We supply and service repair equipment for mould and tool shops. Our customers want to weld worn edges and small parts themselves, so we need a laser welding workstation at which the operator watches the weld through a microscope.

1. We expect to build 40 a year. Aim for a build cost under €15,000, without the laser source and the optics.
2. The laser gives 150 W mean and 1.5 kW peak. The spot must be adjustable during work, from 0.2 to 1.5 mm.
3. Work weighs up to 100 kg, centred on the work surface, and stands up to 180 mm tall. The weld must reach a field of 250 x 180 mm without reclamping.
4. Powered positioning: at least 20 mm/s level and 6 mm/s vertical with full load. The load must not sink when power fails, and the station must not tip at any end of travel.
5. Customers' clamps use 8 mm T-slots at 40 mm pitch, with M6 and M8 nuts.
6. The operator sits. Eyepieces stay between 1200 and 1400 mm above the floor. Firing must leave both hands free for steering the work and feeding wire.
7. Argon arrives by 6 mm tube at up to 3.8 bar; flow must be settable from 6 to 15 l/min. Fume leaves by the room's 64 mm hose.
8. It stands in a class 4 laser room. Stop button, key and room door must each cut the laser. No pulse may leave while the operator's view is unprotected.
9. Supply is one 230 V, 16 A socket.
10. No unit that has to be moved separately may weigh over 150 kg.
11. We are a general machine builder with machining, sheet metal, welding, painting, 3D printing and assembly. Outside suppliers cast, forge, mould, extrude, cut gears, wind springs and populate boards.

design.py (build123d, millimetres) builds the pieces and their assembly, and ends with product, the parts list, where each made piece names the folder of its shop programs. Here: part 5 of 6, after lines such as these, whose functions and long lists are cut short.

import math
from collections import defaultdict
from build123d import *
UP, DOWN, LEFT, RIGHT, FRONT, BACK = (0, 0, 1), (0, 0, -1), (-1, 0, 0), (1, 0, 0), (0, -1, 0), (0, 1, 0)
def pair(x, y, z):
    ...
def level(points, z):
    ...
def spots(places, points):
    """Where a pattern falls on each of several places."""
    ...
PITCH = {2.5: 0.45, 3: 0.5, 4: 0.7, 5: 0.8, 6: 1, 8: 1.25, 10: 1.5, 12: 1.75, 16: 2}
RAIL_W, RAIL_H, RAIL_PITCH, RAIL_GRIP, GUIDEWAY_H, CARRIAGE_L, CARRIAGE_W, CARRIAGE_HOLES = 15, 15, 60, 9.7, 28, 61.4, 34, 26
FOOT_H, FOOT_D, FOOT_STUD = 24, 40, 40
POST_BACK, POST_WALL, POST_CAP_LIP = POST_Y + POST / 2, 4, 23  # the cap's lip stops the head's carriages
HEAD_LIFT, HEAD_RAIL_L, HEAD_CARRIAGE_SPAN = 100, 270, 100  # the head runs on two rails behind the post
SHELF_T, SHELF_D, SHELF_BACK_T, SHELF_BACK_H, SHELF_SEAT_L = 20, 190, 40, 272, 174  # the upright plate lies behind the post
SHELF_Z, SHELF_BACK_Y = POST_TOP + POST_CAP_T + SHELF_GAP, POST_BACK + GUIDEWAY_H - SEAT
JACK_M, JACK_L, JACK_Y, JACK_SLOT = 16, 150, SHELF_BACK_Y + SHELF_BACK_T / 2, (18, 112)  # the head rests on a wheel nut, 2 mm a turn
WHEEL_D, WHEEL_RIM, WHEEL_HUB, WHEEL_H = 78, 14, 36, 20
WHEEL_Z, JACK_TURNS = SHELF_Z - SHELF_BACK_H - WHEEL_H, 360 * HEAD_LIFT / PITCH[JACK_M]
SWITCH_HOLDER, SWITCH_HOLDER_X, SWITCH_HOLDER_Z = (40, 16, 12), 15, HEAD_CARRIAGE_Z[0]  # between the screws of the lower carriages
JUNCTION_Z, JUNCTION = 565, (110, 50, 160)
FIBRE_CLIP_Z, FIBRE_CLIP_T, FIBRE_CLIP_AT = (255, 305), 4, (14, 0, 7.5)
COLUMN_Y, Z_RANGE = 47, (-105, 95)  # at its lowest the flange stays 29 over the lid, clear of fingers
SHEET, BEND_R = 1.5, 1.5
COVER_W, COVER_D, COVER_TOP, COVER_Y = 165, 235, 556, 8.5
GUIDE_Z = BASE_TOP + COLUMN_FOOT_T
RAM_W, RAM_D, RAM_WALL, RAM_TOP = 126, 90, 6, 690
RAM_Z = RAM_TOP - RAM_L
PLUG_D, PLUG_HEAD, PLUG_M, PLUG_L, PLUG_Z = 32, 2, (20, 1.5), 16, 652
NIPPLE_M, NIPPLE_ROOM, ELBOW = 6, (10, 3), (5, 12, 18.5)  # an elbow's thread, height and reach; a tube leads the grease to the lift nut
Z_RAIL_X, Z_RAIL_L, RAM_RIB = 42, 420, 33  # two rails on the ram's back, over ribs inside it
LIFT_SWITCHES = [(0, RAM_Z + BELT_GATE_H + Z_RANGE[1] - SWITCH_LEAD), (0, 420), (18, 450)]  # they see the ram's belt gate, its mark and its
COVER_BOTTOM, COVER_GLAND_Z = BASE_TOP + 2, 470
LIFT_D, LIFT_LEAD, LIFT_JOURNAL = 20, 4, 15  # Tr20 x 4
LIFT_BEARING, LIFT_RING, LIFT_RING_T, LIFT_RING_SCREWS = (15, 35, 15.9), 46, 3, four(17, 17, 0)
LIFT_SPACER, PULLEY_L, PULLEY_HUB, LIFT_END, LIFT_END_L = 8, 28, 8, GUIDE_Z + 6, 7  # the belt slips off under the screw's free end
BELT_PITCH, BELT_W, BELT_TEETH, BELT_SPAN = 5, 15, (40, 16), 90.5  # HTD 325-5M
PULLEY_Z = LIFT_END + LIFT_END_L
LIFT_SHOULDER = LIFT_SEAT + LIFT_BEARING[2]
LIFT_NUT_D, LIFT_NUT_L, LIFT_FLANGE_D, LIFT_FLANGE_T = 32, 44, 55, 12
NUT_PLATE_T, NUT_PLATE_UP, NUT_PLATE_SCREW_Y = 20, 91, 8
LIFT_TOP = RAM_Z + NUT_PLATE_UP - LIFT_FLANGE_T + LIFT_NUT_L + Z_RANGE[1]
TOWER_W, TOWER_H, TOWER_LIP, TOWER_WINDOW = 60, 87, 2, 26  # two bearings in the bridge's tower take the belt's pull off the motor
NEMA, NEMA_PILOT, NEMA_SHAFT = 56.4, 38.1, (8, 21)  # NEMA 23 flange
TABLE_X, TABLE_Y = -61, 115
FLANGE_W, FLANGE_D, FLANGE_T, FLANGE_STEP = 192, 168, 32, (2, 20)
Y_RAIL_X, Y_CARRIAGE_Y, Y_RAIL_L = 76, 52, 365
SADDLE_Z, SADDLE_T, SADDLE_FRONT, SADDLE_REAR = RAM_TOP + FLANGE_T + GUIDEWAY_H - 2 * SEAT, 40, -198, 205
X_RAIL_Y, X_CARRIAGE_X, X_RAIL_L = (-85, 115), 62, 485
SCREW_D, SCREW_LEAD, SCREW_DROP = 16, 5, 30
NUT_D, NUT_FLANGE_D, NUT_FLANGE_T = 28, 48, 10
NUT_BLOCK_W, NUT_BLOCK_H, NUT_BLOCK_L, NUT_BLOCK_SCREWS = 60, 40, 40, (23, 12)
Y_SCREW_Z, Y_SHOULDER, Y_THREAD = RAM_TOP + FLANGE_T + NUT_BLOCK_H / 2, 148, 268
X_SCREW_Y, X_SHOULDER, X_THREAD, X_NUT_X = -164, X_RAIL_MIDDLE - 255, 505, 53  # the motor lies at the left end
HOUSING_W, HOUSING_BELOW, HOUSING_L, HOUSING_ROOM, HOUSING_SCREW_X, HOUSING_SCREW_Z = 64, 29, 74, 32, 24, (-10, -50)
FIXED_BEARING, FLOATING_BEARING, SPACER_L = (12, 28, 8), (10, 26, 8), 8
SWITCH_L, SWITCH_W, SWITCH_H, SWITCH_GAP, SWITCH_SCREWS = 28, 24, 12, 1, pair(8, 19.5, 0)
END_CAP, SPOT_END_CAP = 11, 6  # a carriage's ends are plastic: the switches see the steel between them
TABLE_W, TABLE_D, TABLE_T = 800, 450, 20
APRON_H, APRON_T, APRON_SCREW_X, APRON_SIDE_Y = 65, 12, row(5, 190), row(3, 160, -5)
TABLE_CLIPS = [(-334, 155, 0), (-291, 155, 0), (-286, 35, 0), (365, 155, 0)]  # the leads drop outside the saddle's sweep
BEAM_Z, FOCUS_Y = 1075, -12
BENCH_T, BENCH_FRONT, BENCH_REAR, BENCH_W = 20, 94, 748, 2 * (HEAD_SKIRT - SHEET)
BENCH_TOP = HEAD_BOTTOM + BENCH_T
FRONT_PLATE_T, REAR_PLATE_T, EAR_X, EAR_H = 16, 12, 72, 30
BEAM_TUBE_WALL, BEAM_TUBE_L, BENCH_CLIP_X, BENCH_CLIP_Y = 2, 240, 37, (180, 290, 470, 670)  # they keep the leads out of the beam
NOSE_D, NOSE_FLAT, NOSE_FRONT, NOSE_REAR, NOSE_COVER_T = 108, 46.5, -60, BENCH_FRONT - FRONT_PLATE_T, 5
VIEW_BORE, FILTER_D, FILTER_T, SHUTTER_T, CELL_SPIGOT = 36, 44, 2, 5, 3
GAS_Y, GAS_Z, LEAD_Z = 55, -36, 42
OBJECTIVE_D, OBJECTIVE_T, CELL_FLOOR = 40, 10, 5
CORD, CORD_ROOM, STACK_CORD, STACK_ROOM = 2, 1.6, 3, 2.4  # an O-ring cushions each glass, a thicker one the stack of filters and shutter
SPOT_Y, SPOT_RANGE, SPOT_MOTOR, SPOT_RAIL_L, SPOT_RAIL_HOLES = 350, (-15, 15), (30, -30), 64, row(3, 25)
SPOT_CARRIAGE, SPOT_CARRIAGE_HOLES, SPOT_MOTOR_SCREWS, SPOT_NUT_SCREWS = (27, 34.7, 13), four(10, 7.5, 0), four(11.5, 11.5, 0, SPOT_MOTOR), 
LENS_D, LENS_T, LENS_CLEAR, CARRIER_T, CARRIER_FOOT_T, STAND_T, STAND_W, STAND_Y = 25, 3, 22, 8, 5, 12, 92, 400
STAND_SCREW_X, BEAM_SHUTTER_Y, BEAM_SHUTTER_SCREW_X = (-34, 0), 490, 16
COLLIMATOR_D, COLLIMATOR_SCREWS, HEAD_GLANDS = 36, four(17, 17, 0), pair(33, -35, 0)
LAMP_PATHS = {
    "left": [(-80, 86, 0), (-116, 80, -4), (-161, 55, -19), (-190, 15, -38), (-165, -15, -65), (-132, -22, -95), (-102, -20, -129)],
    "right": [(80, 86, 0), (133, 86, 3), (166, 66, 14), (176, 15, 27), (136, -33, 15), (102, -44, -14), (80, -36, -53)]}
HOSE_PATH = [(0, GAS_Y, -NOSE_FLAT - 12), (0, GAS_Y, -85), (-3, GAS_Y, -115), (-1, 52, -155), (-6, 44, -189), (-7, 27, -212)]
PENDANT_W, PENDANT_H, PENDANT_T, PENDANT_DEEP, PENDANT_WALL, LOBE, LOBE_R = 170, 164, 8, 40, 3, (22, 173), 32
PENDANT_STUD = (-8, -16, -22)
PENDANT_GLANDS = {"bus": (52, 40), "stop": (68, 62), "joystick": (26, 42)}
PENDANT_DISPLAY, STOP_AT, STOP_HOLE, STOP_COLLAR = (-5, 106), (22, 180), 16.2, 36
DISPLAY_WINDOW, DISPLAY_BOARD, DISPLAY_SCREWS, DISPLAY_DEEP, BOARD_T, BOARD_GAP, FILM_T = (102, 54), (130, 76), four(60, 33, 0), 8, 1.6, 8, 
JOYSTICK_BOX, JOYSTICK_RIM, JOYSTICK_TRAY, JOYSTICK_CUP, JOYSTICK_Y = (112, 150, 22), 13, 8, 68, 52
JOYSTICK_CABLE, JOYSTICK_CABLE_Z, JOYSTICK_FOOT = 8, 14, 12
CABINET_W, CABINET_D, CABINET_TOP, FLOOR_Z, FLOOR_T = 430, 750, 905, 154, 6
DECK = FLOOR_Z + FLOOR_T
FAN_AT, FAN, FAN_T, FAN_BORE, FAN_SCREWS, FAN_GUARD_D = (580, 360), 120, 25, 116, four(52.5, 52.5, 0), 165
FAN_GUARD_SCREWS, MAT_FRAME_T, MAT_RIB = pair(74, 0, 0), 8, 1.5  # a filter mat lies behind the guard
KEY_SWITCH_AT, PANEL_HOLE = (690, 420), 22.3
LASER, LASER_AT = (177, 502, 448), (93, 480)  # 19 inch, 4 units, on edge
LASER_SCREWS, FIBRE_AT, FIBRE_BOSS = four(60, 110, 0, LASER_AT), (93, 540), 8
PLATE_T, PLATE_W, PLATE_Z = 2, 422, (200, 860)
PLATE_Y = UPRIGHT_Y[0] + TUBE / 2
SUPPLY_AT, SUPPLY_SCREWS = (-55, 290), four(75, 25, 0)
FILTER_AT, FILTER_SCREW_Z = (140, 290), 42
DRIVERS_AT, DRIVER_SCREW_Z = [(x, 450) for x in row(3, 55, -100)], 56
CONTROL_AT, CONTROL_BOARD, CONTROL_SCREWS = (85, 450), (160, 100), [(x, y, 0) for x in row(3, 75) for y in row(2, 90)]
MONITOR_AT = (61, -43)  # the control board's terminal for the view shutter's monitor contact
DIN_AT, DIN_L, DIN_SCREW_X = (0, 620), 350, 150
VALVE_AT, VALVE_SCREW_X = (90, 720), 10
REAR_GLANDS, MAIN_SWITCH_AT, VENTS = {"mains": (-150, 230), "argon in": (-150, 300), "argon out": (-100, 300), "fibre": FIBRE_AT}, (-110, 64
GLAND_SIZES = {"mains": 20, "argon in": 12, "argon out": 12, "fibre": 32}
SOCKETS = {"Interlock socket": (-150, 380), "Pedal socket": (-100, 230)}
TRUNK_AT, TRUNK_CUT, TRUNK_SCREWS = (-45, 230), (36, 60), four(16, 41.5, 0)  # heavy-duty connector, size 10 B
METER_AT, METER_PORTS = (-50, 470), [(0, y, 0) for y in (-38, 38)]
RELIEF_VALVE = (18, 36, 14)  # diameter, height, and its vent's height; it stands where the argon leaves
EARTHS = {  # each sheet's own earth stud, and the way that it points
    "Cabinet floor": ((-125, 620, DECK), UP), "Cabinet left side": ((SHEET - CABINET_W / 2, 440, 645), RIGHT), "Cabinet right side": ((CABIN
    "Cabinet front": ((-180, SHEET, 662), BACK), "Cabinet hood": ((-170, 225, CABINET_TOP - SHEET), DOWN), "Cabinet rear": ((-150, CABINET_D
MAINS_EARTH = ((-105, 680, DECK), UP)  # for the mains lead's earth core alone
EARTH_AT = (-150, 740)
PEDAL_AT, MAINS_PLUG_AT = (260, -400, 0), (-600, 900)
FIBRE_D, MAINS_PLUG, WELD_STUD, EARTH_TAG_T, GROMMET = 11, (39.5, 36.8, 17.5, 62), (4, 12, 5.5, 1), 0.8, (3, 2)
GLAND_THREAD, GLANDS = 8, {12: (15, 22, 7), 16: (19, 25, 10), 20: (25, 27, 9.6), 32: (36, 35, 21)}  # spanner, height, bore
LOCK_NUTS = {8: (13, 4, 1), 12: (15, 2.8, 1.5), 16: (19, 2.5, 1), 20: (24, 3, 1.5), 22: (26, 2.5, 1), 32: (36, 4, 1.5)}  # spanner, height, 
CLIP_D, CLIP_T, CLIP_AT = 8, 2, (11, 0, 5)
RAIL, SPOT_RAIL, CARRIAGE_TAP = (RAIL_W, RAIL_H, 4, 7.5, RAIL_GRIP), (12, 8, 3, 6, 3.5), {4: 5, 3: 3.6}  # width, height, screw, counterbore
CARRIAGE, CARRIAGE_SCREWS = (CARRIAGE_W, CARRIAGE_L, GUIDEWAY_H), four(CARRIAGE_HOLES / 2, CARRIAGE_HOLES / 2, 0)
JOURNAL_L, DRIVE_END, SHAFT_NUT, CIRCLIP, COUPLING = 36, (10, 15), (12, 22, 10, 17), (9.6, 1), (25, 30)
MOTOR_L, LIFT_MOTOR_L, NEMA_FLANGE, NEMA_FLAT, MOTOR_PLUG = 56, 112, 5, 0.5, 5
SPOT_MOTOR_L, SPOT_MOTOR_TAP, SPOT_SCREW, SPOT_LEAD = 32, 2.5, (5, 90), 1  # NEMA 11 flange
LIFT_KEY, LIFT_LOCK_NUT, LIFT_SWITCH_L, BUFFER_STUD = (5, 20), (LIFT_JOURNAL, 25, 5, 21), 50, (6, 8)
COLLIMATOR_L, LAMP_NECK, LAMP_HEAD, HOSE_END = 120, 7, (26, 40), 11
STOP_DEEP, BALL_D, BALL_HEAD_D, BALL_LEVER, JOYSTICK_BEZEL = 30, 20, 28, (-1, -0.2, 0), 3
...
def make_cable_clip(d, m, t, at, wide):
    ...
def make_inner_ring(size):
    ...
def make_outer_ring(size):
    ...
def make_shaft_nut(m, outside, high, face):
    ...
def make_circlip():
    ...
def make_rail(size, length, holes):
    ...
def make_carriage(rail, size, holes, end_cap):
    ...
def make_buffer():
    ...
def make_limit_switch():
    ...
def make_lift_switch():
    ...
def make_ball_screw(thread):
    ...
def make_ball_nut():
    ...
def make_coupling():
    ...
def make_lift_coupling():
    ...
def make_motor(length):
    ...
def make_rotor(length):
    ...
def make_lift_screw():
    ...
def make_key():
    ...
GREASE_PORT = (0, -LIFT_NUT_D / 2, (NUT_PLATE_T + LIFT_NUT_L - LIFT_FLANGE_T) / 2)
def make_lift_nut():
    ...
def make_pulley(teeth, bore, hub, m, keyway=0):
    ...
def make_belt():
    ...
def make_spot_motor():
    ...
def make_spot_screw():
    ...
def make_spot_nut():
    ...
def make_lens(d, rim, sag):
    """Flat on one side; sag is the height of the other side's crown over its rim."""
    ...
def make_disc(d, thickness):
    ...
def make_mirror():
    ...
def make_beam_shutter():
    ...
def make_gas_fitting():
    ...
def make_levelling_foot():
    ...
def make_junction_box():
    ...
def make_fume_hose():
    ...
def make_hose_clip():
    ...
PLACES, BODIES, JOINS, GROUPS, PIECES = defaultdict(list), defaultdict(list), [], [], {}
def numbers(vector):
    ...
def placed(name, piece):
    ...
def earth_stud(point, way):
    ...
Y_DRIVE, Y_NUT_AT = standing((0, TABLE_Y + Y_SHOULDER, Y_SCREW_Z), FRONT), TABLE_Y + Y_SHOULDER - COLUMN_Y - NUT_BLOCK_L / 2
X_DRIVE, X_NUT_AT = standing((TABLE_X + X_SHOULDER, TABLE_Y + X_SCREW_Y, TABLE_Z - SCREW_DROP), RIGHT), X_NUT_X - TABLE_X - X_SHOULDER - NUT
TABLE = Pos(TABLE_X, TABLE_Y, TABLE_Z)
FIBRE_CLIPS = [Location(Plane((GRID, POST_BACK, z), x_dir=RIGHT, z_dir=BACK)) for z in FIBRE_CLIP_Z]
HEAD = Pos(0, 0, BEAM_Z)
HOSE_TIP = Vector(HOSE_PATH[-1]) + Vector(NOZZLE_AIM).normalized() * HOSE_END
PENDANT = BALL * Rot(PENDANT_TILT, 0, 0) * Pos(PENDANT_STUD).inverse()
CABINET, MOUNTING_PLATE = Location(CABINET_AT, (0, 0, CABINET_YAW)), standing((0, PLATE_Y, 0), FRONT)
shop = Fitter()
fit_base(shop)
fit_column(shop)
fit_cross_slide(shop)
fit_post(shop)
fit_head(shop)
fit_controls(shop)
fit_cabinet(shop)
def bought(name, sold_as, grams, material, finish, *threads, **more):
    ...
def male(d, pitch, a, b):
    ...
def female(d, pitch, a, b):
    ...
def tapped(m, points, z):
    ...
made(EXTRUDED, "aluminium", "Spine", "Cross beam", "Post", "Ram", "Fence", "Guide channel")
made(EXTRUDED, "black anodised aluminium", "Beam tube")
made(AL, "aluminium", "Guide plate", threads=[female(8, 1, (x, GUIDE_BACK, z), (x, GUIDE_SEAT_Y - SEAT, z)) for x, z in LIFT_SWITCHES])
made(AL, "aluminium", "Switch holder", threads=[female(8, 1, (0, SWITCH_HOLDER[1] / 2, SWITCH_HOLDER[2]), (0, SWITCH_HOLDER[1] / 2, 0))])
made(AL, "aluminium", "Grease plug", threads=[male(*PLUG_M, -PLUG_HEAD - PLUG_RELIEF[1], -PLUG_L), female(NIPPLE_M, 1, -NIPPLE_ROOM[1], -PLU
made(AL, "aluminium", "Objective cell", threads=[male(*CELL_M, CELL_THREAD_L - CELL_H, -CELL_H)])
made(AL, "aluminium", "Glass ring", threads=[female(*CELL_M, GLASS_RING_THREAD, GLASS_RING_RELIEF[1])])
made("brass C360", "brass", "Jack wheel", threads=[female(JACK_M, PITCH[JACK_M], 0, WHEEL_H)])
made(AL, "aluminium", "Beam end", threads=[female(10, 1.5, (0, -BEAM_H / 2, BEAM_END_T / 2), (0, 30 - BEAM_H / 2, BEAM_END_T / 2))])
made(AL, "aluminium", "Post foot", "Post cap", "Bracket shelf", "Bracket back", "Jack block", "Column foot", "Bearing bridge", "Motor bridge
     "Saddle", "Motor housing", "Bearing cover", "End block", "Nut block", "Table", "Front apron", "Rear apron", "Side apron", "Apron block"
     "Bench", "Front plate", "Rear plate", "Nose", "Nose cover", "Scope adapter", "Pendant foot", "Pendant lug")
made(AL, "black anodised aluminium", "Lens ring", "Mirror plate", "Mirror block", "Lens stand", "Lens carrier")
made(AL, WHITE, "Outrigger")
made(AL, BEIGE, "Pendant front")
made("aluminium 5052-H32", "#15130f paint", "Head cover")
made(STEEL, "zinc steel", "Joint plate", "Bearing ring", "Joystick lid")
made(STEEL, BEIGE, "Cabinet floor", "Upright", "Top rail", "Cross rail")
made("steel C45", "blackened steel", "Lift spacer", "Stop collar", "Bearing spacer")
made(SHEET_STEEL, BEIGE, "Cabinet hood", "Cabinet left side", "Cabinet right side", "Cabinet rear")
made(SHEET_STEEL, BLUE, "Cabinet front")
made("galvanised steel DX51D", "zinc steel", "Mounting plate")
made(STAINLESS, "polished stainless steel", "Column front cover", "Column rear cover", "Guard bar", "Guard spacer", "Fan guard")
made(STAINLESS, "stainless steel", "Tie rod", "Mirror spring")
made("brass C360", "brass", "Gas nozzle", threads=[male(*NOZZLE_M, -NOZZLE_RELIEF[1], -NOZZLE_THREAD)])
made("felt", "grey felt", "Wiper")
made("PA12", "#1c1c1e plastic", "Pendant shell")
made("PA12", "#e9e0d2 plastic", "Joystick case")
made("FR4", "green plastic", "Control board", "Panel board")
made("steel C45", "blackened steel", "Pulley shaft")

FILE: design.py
PIECES.update({name: {"bought": standard} for name, standard in {
    "Nylon insert nut M4": "ISO10511 M4", "Nut M3": "ISO4032 M3", "Nut M10": "ISO4032 M10", "Washer M5": "ISO7089 M5", "Washer M8": "ISO7089 M8",
    "Jack bolt": f"ISO4017 M{JACK_M}x{JACK_L}", "Stud M8x50": "ROD M8x50", "Clinch stud": "STUD M4x10", "Fan stud": "STUD M4x40",
    "Clinch nut M4": "CLINCH M4", "Clinch nut M5": "CLINCH M5", "Clinch standoff": "STANDOFF M3x8", "Tapping screw": "TAPPING 2.9x9.5", "O-ring 36x2": "ORING 36x2", "O-ring 38x3": "ORING 38x3", "O-ring 40x2": "ORING 40x2"}.items()})
for m in (4, 6, 8):
    bought(f"Slot nut M{m}", f"T-slot nut for profile, slot 8, M{m}, steel", 13, "mild steel", "zinc steel", female(m, PITCH[m], 1.2, -6.4))
for m, (flats, high, pitch) in LOCK_NUTS.items():
    bought(f"Lock nut M{m}", f"hex lock nut M{m}x{pitch}, {flats} across flats, {high} high", round((0.866 * flats ** 2 - math.pi * m ** 2 / 4) * high * 0.0085, 1), "brass", "nickel", female(m, pitch, 0, high))
for m in (12, 16, 20):
    bought(f"Gland M{m}", f"cable gland M{m} x 1.5, nylon", 0.6 * m, "PA6", "grey plastic", male(m, 1.5, 0, -GLAND_THREAD))
bought("Split gland M32", "split cable gland M32 x 1.5 for a cable with its plug on, nylon", 22, "PA6", "grey plastic", male(32, 1.5, 0, -GLAND_THREAD))
bought("Weld stud", "weld stud M4 x 12, ISO 13918 PT, steel 4.8, copper plated", 1, "mild steel S235", "copper plated steel", male(4, 0.7, 2, WELD_STUD[1]))
bought("Window grommet", "oblong rubber grommet 90 x 30, 2 mm panel", 6, "rubber", "black rubber")
bought("Hexagon standoff", "male-female hexagon standoff M3 x 8 + 6, brass", 1.8, "brass", "brass", male(3, 0.5, 0, -6), female(3, 0.5, BOARD_GAP, BOARD_GAP - 6))
bought("Lens screw", "knurled thumb screw M3 x 10, low, head 12 x 2.5", 3, "stainless steel", "stainless steel", male(3, 0.5, 0, -LENS_SCREW[1]))
bought("Joystick screw", "knurled thumb screw M6 x 16, with collar, head 24 x 15", 28, "mild steel", "zinc steel", male(6, 1, 0, -JOYSTICK_SCREW[1]))
bought("Grease nipple", "cup grease nipple DIN 3405 A, M6 x 1", 2, "mild steel", "blackened steel", male(NIPPLE_M, 1, 0, -5))
bought("Grease elbow", "push-in swivel elbow for grease lines, M6 x 1, 4 mm tube, 80 bar", 12, "brass", "nickel", male(NIPPLE_M, 1, 0, -ELBOW[0]))
bought("Corner bracket", "corner bracket 40 x 40 x 36 for profiles, die-cast", 50, "aluminium", "aluminium")
bought("Cord grip", "strain relief bush for a 5 mm cable, hole 8", 1, "rubber", "black rubber")
bought("Cable clip", "nylon P-clip 8 mm, 10 wide, M4", 0.6, "PA6", "black plastic")
bought("Fibre clip", "nylon P-clip 11 mm, 15 wide, M6", 2.5, "PA6", "black plastic")
bought("Levelling foot", "levelling foot M10 x 40, base 40, 5 kN", 50, "mild steel", "zinc steel", male(10, 1.5, FOOT_H, FOOT_H + FOOT_STUD))

for name, sold_as, grams in (("Lift bearing", "double-row angular contact ball bearing 3202-2RS, 15 x 35 x 15.9", 66), ("Fixed bearing", "angular contact ball bearing 7001, 12 x 28 x 8", 21),
                             ("Floating bearing", "BEARING 6000", 19)):
    bought(f"{name} outer", sold_as, 0.7 * grams, "bearing steel", "ground steel")
    bought(f"{name} inner", sold_as, 0.3 * grams, "bearing steel", "ground steel")
LIFT_SET = "lead screw Tr20 x 4 with bronze flange nut and its grease port, ends machined"
bought("Lift screw", LIFT_SET, 610, "steel C45", "bright steel", male(LIFT_D, LIFT_LEAD, LIFT_SHOULDER, LIFT_TOP), male(LIFT_JOURNAL, 1, LIFT_END, PULLEY_Z + 2),
       female(8, 1.25, LIFT_TOP, LIFT_TOP - 20))

bought("Lift nut", LIFT_SET, 330, "bronze", "bronze", female(LIFT_D, LIFT_LEAD, -LIFT_FLANGE_T, LIFT_NUT_L - LIFT_FLANGE_T),
       female(NIPPLE_M, 1, GREASE_PORT, (0, -LIFT_D / 2, GREASE_PORT[2])))
bought("Lift lock nut", "locking shaft nut KM2, M15 x 1", 10, "steel", "blackened steel", female(LIFT_JOURNAL, 1, 0, LIFT_LOCK_NUT[2]))
bought("Key", "parallel key DIN6885 A 5 x 5 x 20, steel C45", 3.7, "steel C45", "bright steel")
bought("Screw pulley", "timing pulley HTD 5M, 40 teeth, 15 mm belt, bore 15, keyway", 176, "aluminium 6061", "aluminium", female(5, 0.8, (9.8, 0, 4), (20, 0, 4)))
bought("Motor pulley", "timing pulley HTD 5M, 16 teeth, 15 mm belt, bore 8", 24, "aluminium 6061", "aluminium", female(4, 0.7, (4, 0, 4), (8.5, 0, 4)))
bought("Lift coupling", "jaw coupling 25 x 30 with clamp hubs and bored spider, bores 8 and 10, 5 N m", 32, "aluminium", "aluminium")
bought("Belt", "timing belt round-tooth 5 mm, 15 wide, endless, 325 long, 65 teeth", 17, "rubber", "black rubber")
for name, sold_as, grams in (("Lift", "NEMA stepper motor 23, 56 x 112, D shaft 8, 3 N m, 24 V 3 A", 1600), ("Slide", "NEMA stepper motor 23, 56 x 56, D shaft 8, 1.2 N m, 24 V 2.8 A", 700)):
    bought(f"{name} motor", sold_as, 0.75 * grams, "laminated steel", "black paint")
    bought(f"{name} rotor", sold_as, 0.25 * grams, "steel", "ground steel")
bought("Lift switch", "inductive proximity switch M8 x 1, senses aluminium at 2 mm, 24 V PNP", 15, "brass", "nickel", male(8, 1, 0, LIFT_SWITCH_L))
bought("Limit switch", "inductive proximity switch, flat case, senses steel at 2 mm, 24 V PNP", 12, "PBT", "yellow plastic")
bought("Buffer", "steel stop pin with urethane jacket 15 x 20, stud M6 x 8", 18, "steel C45", "black rubber", male(6, 1, 0, -BUFFER_STUD[1]))
GUIDEWAY = "profile rail and carriage 15, standard, preloaded, cut to length, 11.4 kN"
bought("Carriage", GUIDEWAY, 180, "bearing steel", "ground steel", *tapped(4, level(CARRIAGE_SCREWS, GUIDEWAY_H), GUIDEWAY_H - CARRIAGE_TAP[4]))
for axis, length in (("X", X_RAIL_L), ("Y", Y_RAIL_L), ("Z", Z_RAIL_L), ("Head", HEAD_RAIL_L)):
    bought(f"{axis} rail", GUIDEWAY, 1.45 * length, "bearing steel", "ground steel")
for axis, thread in (("X", X_THREAD), ("Y", Y_THREAD)):
    sold_as = f"ball screw and nut 16 x 5, thread {thread} long, 13.5 kN"
    bought(f"{axis} ball screw", sold_as, 1.45 * thread + 45, "bearing steel", "bright steel", male(SCREW_D, SCREW_LEAD, 0, thread), male(SHAFT_NUT[0], 1, -JOURNAL_L, 14 - JOURNAL_L))
    bought(f"{axis} ball nut", sold_as, 220, "bearing steel", "grey steel", female(SCREW_D, SCREW_LEAD, -NUT_FLANGE_T, NUT_BLOCK_L))
bought("Shaft nut", "locking shaft nut M12 x 1", 18, "steel", "blackened steel", female(SHAFT_NUT[0], 1, 0, SHAFT_NUT[2]))
bought("Circlip", "retaining ring for a 10 mm shaft, 1 thick", 0.4, "spring steel", "blackened steel")
bought("Coupling", "bellows coupling 25 x 30 with clamp hubs, bores 8 and 10, 2 N m", 30, "aluminium", "aluminium")

SPOT_GUIDEWAY, SPOT_SET = "profile rail and carriage 12, miniature, 64 long", "lead screw stepper motor 11 x 32, 5 x 1, 90 long, anti-backlash nut, 24 V 0.7 A"
bought("Spot rail", SPOT_GUIDEWAY, 42, "stainless steel", "ground steel")
bought("Spot carriage", SPOT_GUIDEWAY, 34, "stainless steel", "ground steel", *tapped(3, [(y, x, SPOT_CARRIAGE[2]) for x, y, _ in SPOT_CARRIAGE_HOLES], SPOT_CARRIAGE[2] - CARRIAGE_TAP[3]))
bought("Spot motor", SPOT_SET, 110, "laminated steel", "black paint", *tapped(2.5, spots([Pos(*SPOT_MOTOR).inverse()], SPOT_MOTOR_SCREWS), -SPOT_MOTOR_TAP))
bought("Spot screw", SPOT_SET, 16, "stainless steel", "bright steel", male(SPOT_SCREW[0], SPOT_LEAD, 3, SPOT_SCREW[1]))
bought("Spot nut", SPOT_SET, 2, "acetal", "black plastic", female(SPOT_SCREW[0], SPOT_LEAD, 3, -CARRIER_T))
for name, sold_as, grams in (("Negative lens", "plano-concave lens 25 mm, f -50 mm, coated 1070 nm", 3), ("Positive lens", "plano-convex lens 25 mm, f 100 mm, coated 1070 nm", 4),
                             ("Objective", "achromatic doublet 40 mm, f 175 mm, coated for 1070 nm and visible light", 38), ("Mirror", "dichroic mirror 44 x 56 x 3, reflects 1070 nm at 45 degrees", 16),
                             ("Spatter glass", "protective window 44 x 2, coated 1070 nm", 7), ("Infrared filter", "laser protection filter 44 x 2, KG5 glass", 8),
                             ("Ultraviolet filter", "ultraviolet filter 44 x 2, GG420 glass", 8), ("View shutter", "liquid-crystal view shutter 44 x 5, 24 V, with an optical monitor whose contact is closed only while it is dark", 15)):
    bought(name, sold_as, grams, "glass", "clear")
bought("Beam shutter", "laser safety shutter with beam dump and position sensor, 24 V 5 W", 260, "aluminium", "black paint", *tapped(5, pair(BEAM_SHUTTER_SCREW_X, 0, BENCH_TOP), BENCH_TOP + 14))
bought("Collimator", "fibre collimator f 60 mm with QBH socket and plug, interlock contact", 620, "stainless steel", "stainless steel")
bought("Gas fitting", "push-in pneumatic fitting M5, 6 mm tube, straight, inside hexagon, 10 bar", 6, "brass", "nickel", male(5, 0.8, 0, -4))
BINOCULAR = "inclined binocular tube, 45 degrees, with two eyepieces 10 x"
bought("Binocular", BINOCULAR, 950, "aluminium", "#f0ece6 paint", *[female(3, 0.5, *spots([clamp], [(0, 0, 2), (0, 0, 0)])) for clamp in EYE_CLAMPS])
bought("Eyepiece screw", BINOCULAR, 1, "brass", "nickel", male(3, 0.5, 0, -EYE_SCREW[1]))
bought("Tube ring", BINOCULAR, 3, "ABS", "black plastic")
bought("Eyepiece", BINOCULAR, 90, "aluminium", "black paint")
for s, side in ((-1, "Left"), (1, "Right")):
    y = LAMP_PATHS[side.lower()][0][1]
    bought(f"{side} lamp", f"gooseneck LED lamp 24 V 3 W, 7 mm, M8x1, {side.lower()}", 110, "steel", "chrome", male(8, 1, (s * EAR_X, y, 0), (s * (EAR_X - 9), y, 0)))
bought("Gas hose", "jointed coolant hose, 1/4 inch, brass ends M10x1 and M8x1, 1 bar", 35, "acetal", "#1a56a8 plastic", male(10, 1, (0, GAS_Y, -NOSE_FLAT), (0, GAS_Y, 7 - NOSE_FLAT)),
       female(8, 1, HOSE_TIP, Vector(HOSE_PATH[-1])))

for name in ("Pendant", "Cabinet"):
    bought(f"{name} film", f"membrane keypad of the {name.lower()}, self-adhesive", 18, "PET", "#e6e8ee plastic")
    bought(f"{name} keys", f"membrane keypad of the {name.lower()}, self-adhesive", 3, "PET", "#1c3fa8 plastic")
    bought(f"{name} display", "graphic LCD module 240 x 128, 130 x 76, 5 V 0.8 W", 95, "glass", "#2a2c3c plastic")
STOP = "emergency stop button 16 mm, 2 NC, 24 V 3 A, yellow collar"
bought("Stop button", STOP, 24, "PA6", "#f0c010 plastic", male(16, 1, 0, -12))
bought("Stop head", STOP, 6, "PA6", "#d8202c plastic")
BALL_HEAD = "ball head M8 with clamp knob and hardened ball stud, holds 10 N m"
bought("Ball head", BALL_HEAD, 100, "steel", "aluminium", female(8, 1.25, -BALL_HEAD_H, BALL_THREAD - BALL_HEAD_H))
bought("Ball stud", BALL_HEAD, 46, "alloy steel 42CrMo4", "chrome", male(8, 1.25, -PENDANT_STUD[1], BALL_THREAD - PENDANT_STUD[1]))
bought("Joystick", "three-axis Hall joystick with twist knob, 5 V", 140, "PA6", "#141414 plastic")
bought("Pedal", "foot switch, two stages, momentary, 10 A 250 V, 132 x 170, guard, lead with M12 plug", 900, "aluminium", "yellow paint")
bought("Key switch", "panel key switch 22 mm, 3 positions (off, on, reset with spring return), key free only when off, 3 NO, 24 V", 70, "zinc", "chrome", male(22, 1, 0, -16))
bought("Main switch", "main switch 22 mm, 2-pole, 230 V 16 A", 90, "PA6", "#d8202c plastic", male(22, 1, 0, -16))

CASTOR = "twin-wheel castor 100, M12 x 20, brake, 100 kg"
bought("Castor", CASTOR, 240, "PA6", "#d9d6d0 plastic", male(12, 1.75, 0, CASTOR_STEM))
bought("Castor wheels", CASTOR, 170, "PA6", "#c4c0b8 plastic")
bought("Castor tyre", CASTOR, 65, "polyurethane", "#3a3836 plastic")
bought("Fan", "axial fan 120 x 25, 24 V 4 W", 172, "PBT", "black plastic")
bought("Mat frame", "filter mat holder for a 120 mm fan", 22, "PA6", "black plastic")
bought("Fan mat", "filter mat G3, 115 round, 8 thick", 2, "felt", "grey felt")
GRILLE_SET = "snap-in filter grille 105 x 105 with G3 mat, cut-out 92"
bought("Grille", GRILLE_SET, 55, "ABS", "light grey plastic")
bought("Grille mat", GRILLE_SET, 2, "felt", "grey felt")
bought("Grip", "recessed snap-in handle 110 x 54", 22, "ABS", "black plastic")
bought("Laser", "ytterbium fibre laser module, 1070 nm, 150 W mean, 1.5 kW peak, air-cooled, 230 V 700 W, 19 inch 4 U", 30000, "steel", "dark grey paint",
       *tapped(6, spots([Pos(*LASER_AT).inverse()], LASER_SCREWS), 14))
bought("Air duct", "self-adhesive foam strip 18 x 25, EPDM, 0.9 m", 45, "foam", "black rubber")
bought("Interlock socket", "circular connector M12 A, 4 pins, panel, with bridging plug, for the room's door contacts", 30, "brass", "nickel", male(16, 1, 0, -10))
bought("Pedal socket", "circular connector M12 B, 5 pins, panel, with the pedal's plug", 30, "brass", "nickel", male(16, 1, 0, -10))
TRUNK_SET = "heavy-duty connector size 10 B, 42 poles and earth, 10 A, panel base and high hood with M32 gland"
bought("Trunk socket", TRUNK_SET, 170, "aluminium", "grey paint")
bought("Trunk plug", TRUNK_SET, 240, "aluminium", "grey paint")
bought("Flow meter", "argon flow meter 2 to 15 l/min with needle valve, bulkhead ports M12, push-in 6 mm, 7 bar", 140, "brass", "clear",
       *[male(12, 1.5, p, (*p[:2], -METER_STUD)) for p in METER_PORTS])
bought("Relief valve", "bulkhead relief valve for argon, opens at 0.5 bar, passes 50 l/min below 1 bar, M12 x 1.5, push-in 6 mm at both ends", 60, "brass", "nickel", male(12, 1.5, 0, -GLAND_THREAD))
bought("Mains plug", "European mains plug CEE 7/7, 16 A, moulded on a cord 3 x 1.5 mm2", 45, "PVC", "white plastic")
bought("Power supply", "enclosed power supply 230 V to 24 V 350 W, 215 x 115 x 30", 760, "aluminium", "aluminium", *tapped(4, SUPPLY_SCREWS, 5))
bought("Mains filter", "mains filter 250 V 10 A", 190, "steel", "tin")
bought("Stepper driver", "stepper driver 20 to 50 V, 4.2 A peak", 230, "aluminium", "black paint")
bought("DIN rail", f"DIN rail 35 x 7.5, {DIN_L} long", 120, "steel", "zinc steel")
bought("Breaker", "circuit breaker 2-pole C10, 230 V 10 A, clips on DIN rail", 230, "PA6", "light grey plastic")
bought("Contactor", "contactor 4-pole 20 A with mirror contact, coil 24 V, clips on DIN rail", 380, "PA6", "grey plastic")
bought("Safety relay", "two-channel safety relay 24 V with manual reset and feedback loop, clips on DIN rail", 190, "PA6", "yellow plastic")
bought("Earth terminals", "earth terminal blocks, 5 x 2.5 mm2 with two clamps each, clip on DIN rail", 55, "PA6", "green plastic")
bought("Terminals", "24 double-deck terminal blocks 2.5 mm2 (48 ways) and 4 fuse terminals, clip on DIN rail", 380, "PA6", "grey plastic")
bought("Argon valve", "solenoid valve 2/2, closed at rest, 24 V 4 W, push-in 6 mm, 10 bar", 160, "brass", "brass", *tapped(4, pair(VALVE_SCREW_X, 0, 0), 7))
bought("Earth tag", "ring terminal M4 with toothed ring, for the earth wire", 1, "copper", "tin")
bought("Junction box", "junction box 160 x 110 x 50 with 42-way terminal board, M12 sockets and a gland for the trunk", 420, "PC", "light grey plastic")
bought("Hose clip", "pipe clip 64 with foot, M6", 30, "PA6", "black plastic")
bought("Fume hose", "corrugated fume hose 64 mm, aluminium laminate", 600, "aluminium", "#8d8d94 plastic")


# ---------------------------------------------------------------- cables and tubes
CABLES, GREY, BLACK, AIR, EARTH = [], "#8e8e9c rubber", "black rubber", "#2f6fd0 plastic", "#7ab51d rubber"


def cable(d, finish, *runs):
    """A run is a fitter and the points on its body: (x, y, z), or (x, y, z, *way) where the way is given."""
    stations = [(line, p) for line, *points in runs for p in points]
    at = [Vector(line.point(*p[:3])) for line, p in stations]
    legs = [(b - a).normalized() for a, b in zip(at, at[1:])]
    ways = [Vector(line.way(p[3:])) if p[3:] else a + b for (line, p), a, b in zip(stations, [legs[0], *legs], [*legs, legs[-1]])]
    CABLES.append({"d": d, "finish": finish, "through": [[line.body, numbers(p), numbers(way.normalized())] for (line, _), p, way in zip(stations, at, ways)]})


def into_junction(s, port):
    return s * (JUNCTION[0] / 2 + JUNCTION_GLAND), POST_BACK + JUNCTION_PORT_Z, JUNCTION_Z + JUNCTION_PORTS[port], -s, 0, 0


def through_clip(k, way):
    x, y, _ = TABLE_CLIPS[k]
    return [(x + CLIP_AT[0], y + way[1] * step, -CLIP_AT[2], *way) for step in (-6, 6)]


def through_gland(name, way):
    x, z = REAR_GLANDS[name]
    return [(x, y, z, *way) for y in (CABINET_D - GLAND_THREAD - 1, CABINET_D + GLANDS[GLAND_SIZES[name]][1] + 1)[::way[1]]]


def lay_station_cables():
    fixed, ram, saddle, table = shop.at(), shop.at(body="ram"), shop.at(body="saddle"), shop.at(TABLE, "table")
    flange_y, flange_z = COLUMN_Y + FLANGE_D / 2 + CLIP_AT[2], RAM_TOP + FLANGE_T / 2 - CLIP_AT[0]
    flange_clip = {s: [(s * (FLANGE_CLIPS[1][0] + step), flange_y, flange_z, -s, 0, 0) for step in (6, -6)] for s in (-1, 1)}
    over_edge = {k: [(x + CLIP_AT[0], 215, TABLE_T + 8, *BACK), (x + CLIP_AT[0], 255, -10, *DOWN), (x + CLIP_AT[0], 222, -45, *FRONT)] for k, (x, _, _) in enumerate(TABLE_CLIPS)}
    pendant, (x, y), parts = shop.at(PENDANT, "pendant"), PENDANT_DISPLAY, -DISPLAY_DEEP - BOARD_GAP - 2 * BOARD_T
    inside, outside = [{name: (*at, z - PENDANT_DEEP, *DOWN) for name, at in PENDANT_GLANDS.items()} for z in (GLAND_THREAD - 2, -GLANDS[12][1] - 1)]
    cable(3, BLACK, (pendant, (x + 45, y - DISPLAY_BOARD[1] / 2, parts - 4, *FRONT), inside["bus"]))
    cable(7, GREY, (pendant, inside["bus"], outside["bus"]),  # pendant's supply and bus
          (table, (-300, 120, 60), *over_edge[0], *through_clip(0, FRONT), (-323, 114, -40, *DOWN)),
          (fixed, (-384, 250, 624), (-383, 270, 536), (-339, 320, 423), (-241, 380, 363), (-135, 450, 380), (-84, 510, 440), (-88, 590, 480), (-104, 655, 503), into_junction(-1, 0)))
    cable(4, BLACK, (pendant, (STOP_AT[0], STOP_AT[1] - 7.5, 4 - STOP_DEEP, *FRONT), (55, 153, -30), (72, 110, -22), (70, 80, -20, *FRONT), inside["stop"]))
    cable(5, GREY, (pendant, inside["stop"], outside["stop"]),  # stop button
          (table, (-285, 130, 80), *over_edge[1], *through_clip(1, FRONT), (-280, 114, -40, *DOWN)),
          (fixed, (-349, 200, 644), (-308, 170, 583), (-247, 155, 558), (-183, 170, 578), (-130, 225, 605), (-92, 580, 538), (-104, 655, 537), into_junction(-1, 1)))
    cable(5, GREY, (shop.at(JOYSTICK, "table"), (0, JOYSTICK_Y + 8, JOYSTICK_CABLE_Z + 3, *BACK), (0, JOYSTICK_Y + 28, JOYSTICK_CABLE_Z, *BACK), (0, JOYSTICK_BOX[1] + 11, JOYSTICK_CABLE_Z, *BACK)),  # joystick
          (table, (-229, 35, 25), (-269, 100, 23), (-324, 125, 26), (-349, 90, 75)), (pendant, (*outside["joystick"][:3], *UP), (*inside["joystick"][:3], *UP)))
    cable(3, BLACK, (pendant, (*inside["joystick"][:3], *UP), (26, 58, -26, *BACK), (27, 76, -32), (x + 56, y - 11, parts - 10, *RIGHT)))
    plug = (0, -NEMA / 2 - MOTOR_PLUG, 8 - HOUSING_L - MOTOR_L, *FRONT)
    cable(6, GREY, (shop.at(X_DRIVE, "table"), plug), (table, (-268, -120, -80), (-275, -30, -20), *through_clip(2, BACK), (-275, 72, -40, *DOWN)),  # X motor
          (ram, (-329, 235, 640), (-282, 260, 562), (-203, 255, 538), (-126, 205, 580), (-104, 142, 660), *flange_clip[-1], (-42, 165, 660)),
          (fixed, (-45, 280, 480), (-62, 440, 460), (-76, 560, 540), (-100, 655, 565), into_junction(-1, 2)))
    (left, right), y, drop = [place.position.X for place in X_SWITCHES], X_SWITCHES[1].position.Y - SWITCH_W / 2, TABLE_CLIPS[3][0] + CLIP_AT[0]
    cable(4, GREY, (table, (left + SWITCH_L / 2, y, -4, *RIGHT), (right - SWITCH_L / 2, y, -4, *RIGHT)))  # X limit switches
    cable(6, GREY, (table, (right + SWITCH_L / 2, y, -4, *RIGHT), (drop, y + 25, -5, *BACK), *through_clip(3, BACK), (drop, 195, -40, *DOWN), (drop, 195, -APRON_H, *DOWN)),
          (ram, (278, 300, 611), (256, 260, 513), (195, 190, 510), (137, 160, 559), (108, 140, 650), *flange_clip[1], (42, 165, 660)),
          (fixed, (30, 280, 480), (40, 440, 440), (80, 540, 450), (104, 650, 500), into_junction(1, 0)))
    cable(6, GREY, (shop.at(Y_DRIVE, "saddle"), plug), (saddle, (0, 388, 660, *DOWN)), (fixed, (10, 420, 430), (60, 490, 400), (104, 590, 460), (112, 655, 527), into_junction(1, 1)))  # Y motor
    x, (front, rear), z = Y_SWITCHES[0].position.X + SWITCH_W / 2, [TABLE_Y + place.position.Y for place in Y_SWITCHES], SADDLE_Z - 4
    cable(4, GREY, (saddle, (x, front + SWITCH_L / 2, z, *BACK), (x, rear - SWITCH_L / 2, z, *BACK)))  # Y limit switches
    cable(4, GREY, (saddle, (x, rear + SWITCH_L / 2, z, *BACK), (x, rear + 45, z - 50, *DOWN)), (fixed, (-30, 410, 440), (-66, 500, 470), (-80, 580, 560), (-100, 655, 593), into_junction(-1, 3)))
    column, y = shop.at(Pos(0, COLUMN_Y)), COVER_Y + COVER_D / 2
    out = (0, y - 10, COVER_GLAND_Z, *BACK)
    cable(6, GREY, (column, (-NEMA / 2 - MOTOR_PLUG, BELT_SPAN, GUIDE_Z + TOWER_H + LIFT_MOTOR_L - 8, *LEFT), (-60, 104, 378, *UP), (-52, 106, 430), (-22, 96, COVER_GLAND_Z, *RIGHT), out))  # Z motor
    for x, z in LIFT_SWITCHES:
        cable(3, GREY, (column, (x, RAM_D / 2 + SWITCH_GAP + LIFT_SWITCH_L + 6, z, *BACK), (x + 14, 114, z + 2), (46, 108, 460), (22, 96, COVER_GLAND_Z, *LEFT), out))
    cable(9, GREY, (column, out, (0, y + 28, COVER_GLAND_Z, *BACK)),
          (fixed, (10, 260, 400), (30, 320, 190), (50, 420, 150), (74, 500, 260), (80, 600, 400), (122, 640, 515), into_junction(1, 2)))
    (_, high, reach), (_, port_y, port_z) = ELBOW, GREASE_PORT
    cable(4, "white plastic", (column.at(body="ram"), (0, port_y - high, RAM_Z + NUT_PLATE_UP + port_z + reach - 10, *UP), (0, port_y - high, PLUG_Z - 57, *UP),  # grease
                               (0, PLUG_L + high - RAM_D / 2, PLUG_Z - reach, *UP), (0, PLUG_L + high - RAM_D / 2, PLUG_Z - reach + 10, *UP)))
    x, y = HEAD_SWITCH.position.X - SWITCH_W / 2, POST_BACK + 2.5
    cable(3, GREY, (fixed, (x, y + 1.5, HEAD_SWITCH.position.Z - SWITCH_L / 2, *DOWN), (x, y, 900, *DOWN), (x, y, 720, *DOWN), (28, y, 698, *RIGHT), (70, y, 698, *RIGHT), (102, 672, 650),  # head switch
                    into_junction(1, 4)))
    y, top = SHELF_BACK_Y + SHELF_BACK_T + SWITCH_HOLDER[1] / 2, WHEEL_Z + WHEEL_RIM + SWITCH_GAP + LIFT_SWITCH_L + 6
    cable(3, GREY, (shop.at(body="head"), (0, y, top, *UP), (35, y + 10, top + 35, *RIGHT), (70, y + 16, top, *DOWN)),  # wheel switch; the loop lets the head rise
          (fixed, (84, 748, 560, *DOWN), (94, 728, 515, 1, -2, 0), (104, 708, 560, *UP), into_junction(1, 3)))


def lay_head_cables():
    fixed, head, cabinet = shop.at(), shop.at(HEAD, "head"), shop.at(CABINET)
    (x, z, _), outside = HEAD_GLANDS[1], BENCH_REAR + REAR_PLATE_T + GLANDS[16][1] + 1
    low, fork = BENCH_TOP + CLIP_AT[2], (-48, 150, -44, *FRONT)

    def along_the_wall(s):
        """From the rear plate through the clips of one side, and past the lens stand."""
        points = [(BENCH_CLIP_X + CLIP_AT[0], y + step) for y in BENCH_CLIP_Y for step in (-6, 6)] + [(STAND_W / 2 + 4, y) for y in (SPOT_Y - 20, STAND_Y + STAND_T + SPOT_MOTOR_L)]
        return [(s * x, BENCH_REAR - 2, z, *FRONT), *((s * u, y, low, *FRONT) for u, y in sorted(points, key=lambda p: -p[1]))]

    cable(9, GREY, (fixed, (*into_junction(-1, 4)[:3], *LEFT), (-112, 700, 585), (-110, 725, 505), (-100, 770, 545), (-107, 760, 850)),  # head cable
          (head, (-80, 790, -115), (-45, 825, -75), (-x, outside, z, *FRONT), (-x, BENCH_REAR - 2, z, *FRONT)))
    loom = [*along_the_wall(-1), fork]
    for stretch in (loom[:3], loom[2:5], loom[4:]):  # it branches at its first two clips, and at its end
        cable(6, BLACK, (head, *stretch))
    cable(3, BLACK, (head, loom[2], (-40, BEAM_SHUTTER_Y + 70, low), (-12, BEAM_SHUTTER_Y + 15, z, *FRONT)))  # beam shutter
    cable(3, BLACK, (head, loom[4], (-30, 456, low - 2, *RIGHT), (8, 458, low, *RIGHT), (SPOT_MOTOR[0] - 8, STAND_Y + STAND_T + SPOT_MOTOR_L, z, *FRONT)))  # spot motor
    cable(3, BLACK, (head, *loom[4:6], (-50, SPOT_Y + 40, low, *FRONT), (-27, SPOT_SWITCH.position.Y + SWITCH_L / 2, BENCH_TOP + 4, *FRONT)))  # spot switch
    cable(3, BLACK, (head, fork, (-38, 136, 0), (-20, 124, 37), (0, BENCH_FRONT + 8, LEAD_Z, *FRONT), (0, FOCUS_Y + FILTER_D / 2, LEAD_Z, *FRONT)))  # view shutter and its monitor contact, 4 cores
    for s, under_the_tube in ((-1, []), (1, [(-25, 137, -48, *RIGHT), (25, 137, -48, *RIGHT)])):  # lamps
        cable(3, BLACK, (head, fork, *under_the_tube, (s * 42, 130, -20), (s * (EAR_X - 18), BENCH_FRONT + 12, 0, *FRONT), (s * (EAR_X - 18), BENCH_FRONT - 6, 0, *FRONT)))

    behind = [(-330, 1235, 0), (-200, 1140, 0), (-70, 1010, 0), (20, 880, 0)]
    on_floor = [[(u - 18 * k, v - 16 * k, r) for u, v, _ in behind] for k, r in enumerate((10, 6, 3))]
    trunk, meter = shop.at(CABINET * on_rear(TRUNK_AT)), shop.at(CABINET * on_rear(METER_AT))
    cable(20, "#2c5f9a rubber", (trunk, (0, 0, TRUNK_BASE[2] + TRUNK_HOOD + TRUNK_GLAND, *UP)), (cabinet, (0, 990, 130), (160, 990, 14)),  # trunk, 41 cores and earth
          (fixed, (-560, 1400, 10), *on_floor[0], (20, 770, 90), (0, 715, 300), (0, POST_BACK + JUNCTION_PORT_Z, JUNCTION_Z - JUNCTION[2] / 2 - JUNCTION_GLAND, *UP)))
    cable(FIBRE_D, "#d9b21c rubber", (cabinet, (FIBRE_AT[0], LASER_AT[1] + LASER[1] / 2 + FIBRE_BOSS, FIBRE_AT[1], *BACK), through_gland("fibre", BACK)[1], (100, 946, 380, *DOWN), (110, 946, 166, *DOWN), (250, 870, 6, 2, -1, 0)),  # armoured fibre, no bend under R100
          (fixed, (-540, 1350, 6, 5, -3, 0), *on_floor[1][:2], (-88, 994, 6, 3, -4, 0), (30, 830, 70), *((*p, *UP) for p in spots(FIBRE_CLIPS, [(FIBRE_CLIP_AT[0], y, FIBRE_CLIP_AT[2]) for y in (8, -8)])),
           (60, 780, 470), (66, 960, 650)), (head, (20, 1045, -165, *UP), (0, BENCH_REAR + REAR_PLATE_T + COLLIMATOR_L, 0, *FRONT)))
    (_, inlet, _), (_, outlet, _) = METER_PORTS
    cable(6, AIR, (cabinet, (-170, 1000, 3), (-155, 870, 150), *through_gland("argon in", FRONT), (-110, 600, 520), (100, 245, 775), (115, PLATE_Y - 15, 790), (155, PLATE_Y - 25, 750), (VALVE_AT[0] + VALVE_PORT - 10, PLATE_Y - 14, VALVE_AT[1], *LEFT)))
    cable(6, AIR, (cabinet, (VALVE_AT[0] - VALVE_PORT + 10, PLATE_Y - 14, VALVE_AT[1], *LEFT), (25, PLATE_Y - 25, 750), (65, PLATE_Y - 15, 790), (60, 235, 785), (-40, 480, 640)),
          (meter, (0, inlet, -90, *UP), (0, inlet, 10 - METER_STUD, *UP)))
    relief, high = shop.at(CABINET * on_rear(REAR_GLANDS["argon out"])), RELIEF_VALVE[1]
    cable(6, AIR, (meter, (0, outlet, 10 - METER_STUD, *DOWN)), (cabinet, (-80, 660, 420, *DOWN)), (relief, (0, 0, -GLAND_THREAD - 1, *UP), (0, 0, 10 - GLAND_THREAD, *UP)))
    cable(6, AIR, (relief, (0, 0, high - 10, *UP), (0, 0, high + 4, *UP)), (cabinet, (-100, 880, 230), (-60, 930, 90), (170, 870, 10)),
          (fixed, (-560, 1290, 3), *on_floor[2], (25, 790, 80), (36, 790, 400), (50, 790, 780)),
          (head, (50, 830, -100), (x, outside, z, *FRONT), *along_the_wall(1), (0, NOSE_REAR + 40, GAS_Z, *FRONT), (0, NOSE_REAR + 3, GAS_Z, *FRONT)))
    x, z = SOCKETS["Pedal socket"]
    cable(6, GREY, (fixed, (PEDAL_AT[0], PEDAL_AT[1] + 85, 18, *BACK), (200, -240, 3), (-120, 100, 3), (-250, 500, 3), (-250, 800, 3), (-330, 1080, 3), (-560, 1275, 3)),  # pedal
          (cabinet, (330, 860, 3), (150, 880, 8), (-70, 880, 90), (x, CABINET_D + 30, z, *FRONT)))

def lay_cabinet_cables():
    cabinet, plate = shop.at(CABINET), shop.at(CABINET * MOUNTING_PLATE)
    keys = ("breaker", "first", "second", "relay", "earths", "terminals")
    top, foot = [{key: (x, DIN_AT[1] + s * DIN_UNITS[name][1] / 2, 35) for key, (name, x) in zip(keys, DIN_ROW)} for s in (1, -1)]
    switch, board = (MAIN_SWITCH_AT[0], CABINET_D - 50, MAIN_SWITCH_AT[1]), BOARD_GAP - PLATE_T + BOARD_T + 6
    mains, on_tag = through_gland("mains", FRONT), ((0, -30, 45), (0, -14, 3.5, *BACK))
    cable(9, "white rubber", (cabinet, (MAINS_PLUG_AT[0] + MAINS_PLUG[3], MAINS_PLUG_AT[1], MAINS_PLUG[0] / 2, *RIGHT), (-330, 880, 90), (-190, 840, 215), *mains, (-140, 660, 400), (-115, 650, 590), (*switch, *BACK)))  # mains lead
    cable(3, EARTH, (cabinet, mains[1], (-150, 690, 235)), (cabinet.at(earth_stud(*MAINS_EARTH)), *on_tag))  # its earth core
    cable(8, BLACK, (cabinet, (*switch, *FRONT)), (plate, (-90, 700, -40, *UP), (-95, 700, 10), (*top["breaker"], *FRONT)))
    cable(8, BLACK, (plate, (*foot["breaker"], *FRONT), (-100, 535, 100), (100, 400, 80), (FILTER_AT[0], FILTER_AT[1] + FILTER[1] / 2, 20, *FRONT)))
    filtered, supply = (FILTER_AT[0], FILTER_AT[1] - FILTER[1] / 2, 20, *FRONT), SUPPLY_AT[0] + SUPPLY[0] / 2 - 8
    cable(8, BLACK, (plate, filtered, (110, 215, 30), (60, 225, 45), (supply, SUPPLY_AT[1] - 35, 14, *DOWN)))
    cable(8, BLACK, (plate, filtered, (100, 215, 70), (-10, 400, 110), (-90, 530, 95), (*foot["first"], *BACK)))
    cable(8, BLACK, (plate, (*top["first"], *BACK), ((top["first"][0] + top["second"][0]) / 2, 690, 35, *RIGHT), (*top["second"], *FRONT)))  # the contactors lie in series
    cable(8, BLACK, (plate, (*foot["second"], *FRONT), (-75, 545, 0, *DOWN)), (cabinet, (-45, 240, 620), (20, 250, 670), (60, 260, DECK + LASER[2], *DOWN)))  # laser
    earths, through_plate = (*top["earths"], *BACK), (-35, 700, 0, *DOWN)
    cable(3, EARTH, (plate, earths, (-15, 690, 60), (-120, 690, 70), (EARTH_AT[0], EARTH_AT[1] - 14, 2.5, *BACK)))
    cable(3, EARTH, (plate, (*foot["earths"], *FRONT), (30, 540, 75), (125, 400, 70), (FILTER_AT[0] + 15, FILTER_AT[1] + FILTER[1] / 2, 20, *FRONT)))
    for sheet, stud in EARTHS.items():
        way = [(-10, 700, 70), (-70, 700, 125), (-130, 640, 128)] if sheet == "Cabinet front" else [through_plate, (-40, 700, -60)]
        cable(3, EARTH, (plate, earths, *way), (cabinet.at(earth_stud(*stud)), *on_tag))
    relay, terminals, field = (*top["relay"], *BACK), (*top["terminals"], *BACK), (*foot["terminals"], *BACK)
    door, pedal = [(x, CABINET_D - 14, z) for x, z in SOCKETS.values()]
    cable(4, BLACK, (plate, relay, through_plate), (cabinet, (-130, 560, 470), (*door, *BACK)))  # door contacts
    cable(5, BLACK, (plate, relay, through_plate), (cabinet, (-110, 520, 520), (SHEET + 44 - HALF_W, *KEY_SWITCH_AT, *LEFT)))  # key
    cable(7, BLACK, (plate, (supply, SUPPLY_AT[1] + 30, 14, *UP), (20, 400, 70), (70, 530, 50), field))  # 24 V
    for key in ("first", "second", "relay"):  # 24 V, coils, mirror contacts and stop channels
        cable(5, BLACK, (plate, terminals, (20, 700, 45), (*top[key], *FRONT)))
    for x, z in DRIVERS_AT:  # power, motor lead and steps
        cable(6, BLACK, (plate, (*foot["second"], *FRONT), ((x - 55) / 2, 545, 70), (x, z + DRIVER[1] / 2, 60, *FRONT)))
        cable(6, GREY, (plate, (x, z + DRIVER[1] / 2, 30, *BACK), ((x + 90) / 2, 540, 25), field))
        cable(4, BLACK, (plate, (CONTROL_AT[0] - 72, z, board, *UP), (-5, z, 95), (x + 15, z, 100), (x, z, DRIVER[2], *DOWN)))
    cable(16, GREY, (plate, (*foot["terminals"], *FRONT), (55, 545, 40), (20, 545, 0, *DOWN)), (cabinet, (-38, 280, 525), (-45, 520, 330), (TRUNK_AT[0], CABINET_D - TRUNK_INSERT, TRUNK_AT[1], *BACK)))  # to the trunk's socket
    control, chain = (CONTROL_AT[0] + 30, CONTROL_AT[1] + 43, board, *UP), (CONTROL_AT[0] + 72, CONTROL_AT[1] + 20, board, *UP)
    cable(8, GREY, (plate, control, (105, 535, 55), field))
    monitor = (CONTROL_AT[0] + MONITOR_AT[0], CONTROL_AT[1] + MONITOR_AT[1], board, *UP)
    cable(4, BLACK, (plate, monitor, (135, 470, 75), (115, 540, 60), field))  # view shutter's monitor contact
    cable(4, BLACK, (plate, chain, (100, 530, 85), (-30, 550, 70), (*foot["second"], *BACK)))
    cable(4, BLACK, (plate, chain, (90, 525, 50), (0, 545, -10, *DOWN)), (cabinet, (-70, 420, 400), (*pedal, *BACK)))
    cable(4, BLACK, (plate, control, (110, 600, 85), (100, 670, 80), (VALVE_AT[0], VALVE_AT[1] - 11, 45, *BACK)))
    cable(6, GREY, (plate, control, (50, 530, 35), (45, 545, -5, *DOWN)), (cabinet, (45, LASER_AT[1] - LASER[1] / 2, 560, *BACK)))
    cable(5, GREY, (plate, control, (60, 680, 110)), (shop.at(CABINET * CABINET_PANEL), (45, -80, -50), (45, -DISPLAY_BOARD[1] / 2, -DISPLAY_DEEP - BOARD_GAP - 2 * BOARD_T - 4, *BACK)))
    cable(4, BLACK, (plate, control, (10, 525, 35), (0, 545, -10, *DOWN)), (cabinet, (-120, 400, 460), (SHEET + MAT_FRAME_T + FAN_T / 2 - HALF_W, FAN_AT[0] - FAN / 2, FAN_AT[1], *BACK)))


lay_station_cables()
lay_head_cables()
lay_cabinet_cables()


if __name__ == "__main__":
    assembly = Compound(children=[
        *placed("Spine", make_spine()),  # Spine
        *placed("Cross beam", make_cross_beam()),  # Cross beam
        *placed("Beam end", make_beam_end()),  # Beam end
        *placed("Levelling foot", make_levelling_foot()),  # Levelling foot
        *placed("Joint plate", make_joint_plate()),  # Joint plate
        *placed("Column foot", make_column_foot()),  # Column foot
        *placed("Bearing bridge", make_bearing_bridge()),  # Bearing bridge
        *placed("Lift bearing outer", make_outer_ring(LIFT_BEARING)),  # Lift bearing outer
        *placed("Lift bearing inner", make_inner_ring(LIFT_BEARING)),  # Lift bearing inner
        *placed("Bearing ring", make_bearing_ring()),  # Bearing ring
        *placed("Lift screw", make_lift_screw()),  # Lift screw
        *placed("Lift spacer", make_lift_spacer()),  # Lift spacer
        *placed("Key", make_key()),  # Key
        *placed("Screw pulley", make_pulley(BELT_TEETH[0], LIFT_JOURNAL, 40, 5, LIFT_KEY[0])),  # Screw pulley
        *placed("Lift lock nut", make_shaft_nut(*LIFT_LOCK_NUT)),  # Lift lock nut
        *placed("Lift motor", make_motor(LIFT_MOTOR_L)),  # Lift motor
        *placed("Lift rotor", make_rotor(LIFT_MOTOR_L)),  # Lift rotor
        *placed("Motor pulley", make_pulley(BELT_TEETH[1], NEMA_SHAFT[0], 17, 4)),  # Motor pulley
        *placed("Motor bridge", make_motor_bridge()),  # Motor bridge
        *placed("Pulley shaft", make_pulley_shaft()),  # Pulley shaft
        *placed("Lift coupling", make_lift_coupling()),  # Lift coupling
        *placed("Belt", make_belt()),  # Belt
        *placed("Nut plate", make_nut_plate()),  # Nut plate
        *placed("Lift nut", make_lift_nut()),  # Lift nut
        *placed("Stop collar", make_stop_collar()),  # Stop collar
        *placed("Ram", make_ram()),  # Ram
        *placed("Z rail", make_rail(RAIL, Z_RAIL_L, Z_RAIL_HOLES)),  # Z rail
        *placed("Grease plug", make_grease_plug()),  # Grease plug
        *placed("Grease nipple", make_grease_nipple()),  # Grease nipple
        *placed("Grease elbow", make_grease_elbow()),  # Grease elbow
        *placed("Guide channel", make_guide_channel()),  # Guide channel
        *placed("Guide plate", make_guide_plate()),  # Guide plate
        *placed("Lift switch", make_lift_switch()),  # Lift switch
        *placed("Wiper", make_wiper()),  # Wiper
        *placed("Column lid", make_column_lid()),  # Column lid
        *placed("Cover bar", make_cover_bar()),  # Cover bar
        *placed("Column front cover", make_column_front_cover()),  # Column front cover
        *placed("Column rear cover", make_column_rear_cover()),  # Column rear cover
        *placed("Ram flange", make_ram_flange()),  # Ram flange
        *placed("Carriage", make_carriage(RAIL, CARRIAGE, CARRIAGE_SCREWS, END_CAP)),  # Carriage
        *placed("Cable clip", make_cable_clip(CLIP_D, 4, CLIP_T, CLIP_AT, 10)),  # Cable clip
        *placed("Saddle", make_saddle()),  # Saddle
        *placed("Y rail", make_rail(RAIL, Y_RAIL_L, Y_RAIL_HOLES)),  # Y rail
        *placed("Buffer", make_buffer()),  # Buffer
        *placed("Limit switch", make_limit_switch()),  # Limit switch
        *placed("Motor housing", make_motor_housing()),  # Motor housing
        *placed("Fixed bearing outer", make_outer_ring(FIXED_BEARING)),  # Fixed bearing outer
        *placed("Fixed bearing inner", make_inner_ring(FIXED_BEARING)),  # Fixed bearing inner
        *placed("Bearing cover", make_bearing_cover()),  # Bearing cover
        *placed("Y ball screw", make_ball_screw(Y_THREAD)),  # Y ball screw
        *placed("Y ball nut", make_ball_nut()),  # Y ball nut
        *placed("Bearing spacer", make_bearing_spacer()),  # Bearing spacer
        *placed("Shaft nut", make_shaft_nut(*SHAFT_NUT)),  # Shaft nut
        *placed("Coupling", make_coupling()),  # Coupling
        *placed("Slide motor", make_motor(MOTOR_L)),  # Slide motor
        *placed("Slide rotor", make_rotor(MOTOR_L)),  # Slide rotor
        *placed("Nut block", make_nut_block()),  # Nut block
        *placed("Floating bearing outer", make_outer_ring(FLOATING_BEARING)),  # Floating bearing outer
        *placed("Floating bearing inner", make_inner_ring(FLOATING_BEARING)),  # Floating bearing inner
        *placed("Circlip", make_circlip()),  # Circlip
        *placed("End block", make_end_block()),  # End block
        *placed("X ball screw", make_ball_screw(X_THREAD)),  # X ball screw
        *placed("X ball nut", make_ball_nut()),  # X ball nut
        *placed("Table", make_table()),  # Table
        *placed("X rail", make_rail(RAIL, X_RAIL_L, X_RAIL_HOLES)),  # X rail
        *placed("Apron block", make_apron_block()),  # Apron block
        *placed("Front apron", make_front_apron()),  # Front apron
        *placed("Rear apron", make_rear_apron()),  # Rear apron
        *placed("Side apron", make_side_apron()),  # Side apron
        *placed("Fence", make_fence()),  # Fence
        *placed("Post", make_post()),  # Post
        *placed("Head rail", make_rail(RAIL, HEAD_RAIL_L, HEAD_RAIL_HOLES)),  # Head rail
        *placed("Post foot", make_post_foot()),  # Post foot
        *placed("Post cap", make_post_cap()),  # Post cap
        *placed("Corner bracket", make_corner_bracket()),  # Corner bracket
        *placed("Fibre clip", make_cable_clip(FIBRE_D, 6, FIBRE_CLIP_T, FIBRE_CLIP_AT, 15)),  # Fibre clip
        *placed("Jack block", make_jack_block()),  # Jack block
        *placed("Jack bolt", make_hexagon_bolt(JACK_M, JACK_L, 24, 10)),  # Jack bolt
        *placed("Jack wheel", make_jack_wheel()),  # Jack wheel
        *placed("Switch holder", make_switch_holder()),  # Switch holder
        *placed("Junction box", make_junction_box()),  # Junction box
        *placed("Fume hose", make_fume_hose()),  # Fume hose
        *placed("Hose clip", make_hose_clip()),  # Hose clip
        *placed("Bench", make_bench()),  # Bench
        *placed("Spot rail", make_rail(SPOT_RAIL, SPOT_RAIL_L, SPOT_RAIL_HOLES)),  # Spot rail
        *placed("Spot carriage", make_carriage(SPOT_RAIL, SPOT_CARRIAGE, [(y, x) for x, y, _ in SPOT_CARRIAGE_HOLES], SPOT_END_CAP)),  # Spot carriage
        *placed("Lens carrier", make_lens_carrier()),  # Lens carrier
        *placed("Positive lens", make_lens(LENS_D, LENS_T, 1.2)),  # Positive lens
        *placed("Spot nut", make_spot_nut()),  # Spot nut
        *placed("Lens stand", make_lens_stand()),  # Lens stand
        *placed("Negative lens", make_lens(LENS_D, LENS_T + 1, -2.4)),  # Negative lens
        *placed("Spot motor", make_spot_motor()),  # Spot motor
        *placed("Spot screw", make_spot_screw()),  # Spot screw
        *placed("Beam shutter", make_beam_shutter()),  # Beam shutter
        *placed("Nose", make_nose()),  # Nose
        *placed("Gas fitting", make_gas_fitting()),  # Gas fitting
        *placed("Mirror block", make_mirror_block()),  # Mirror block
        *placed("Mirror", make_mirror()),  # Mirror
        *placed("Mirror spring", make_mirror_spring()),  # Mirror spring
        *placed("Mirror plate", make_mirror_plate()),  # Mirror plate
        *placed("Nose cover", make_nose_cover()),  # Nose cover
        *placed("Objective cell", make_objective_cell()),  # Objective cell
        *placed("Objective", make_lens(OBJECTIVE_D, OBJECTIVE_T, 1.6)),  # Objective
        *placed("O-ring 36x2", make_o_ring(OBJECTIVE_D)),  # O-ring 36x2
        *placed("Lens ring", make_lens_ring()),  # Lens ring
        *placed("Lens screw", make_thumb_screw(*LENS_SCREW)),  # Lens screw
        *placed("Spatter glass", make_disc(FILTER_D, FILTER_T)),  # Spatter glass
        *placed("O-ring 40x2", make_o_ring(FILTER_D)),  # O-ring 40x2
        *placed("Glass ring", make_glass_ring()),  # Glass ring
        *placed("O-ring 38x3", make_o_ring(FILTER_D, STACK_CORD)),  # O-ring 38x3
        *placed("Infrared filter", make_disc(FILTER_D, FILTER_T)),  # Infrared filter
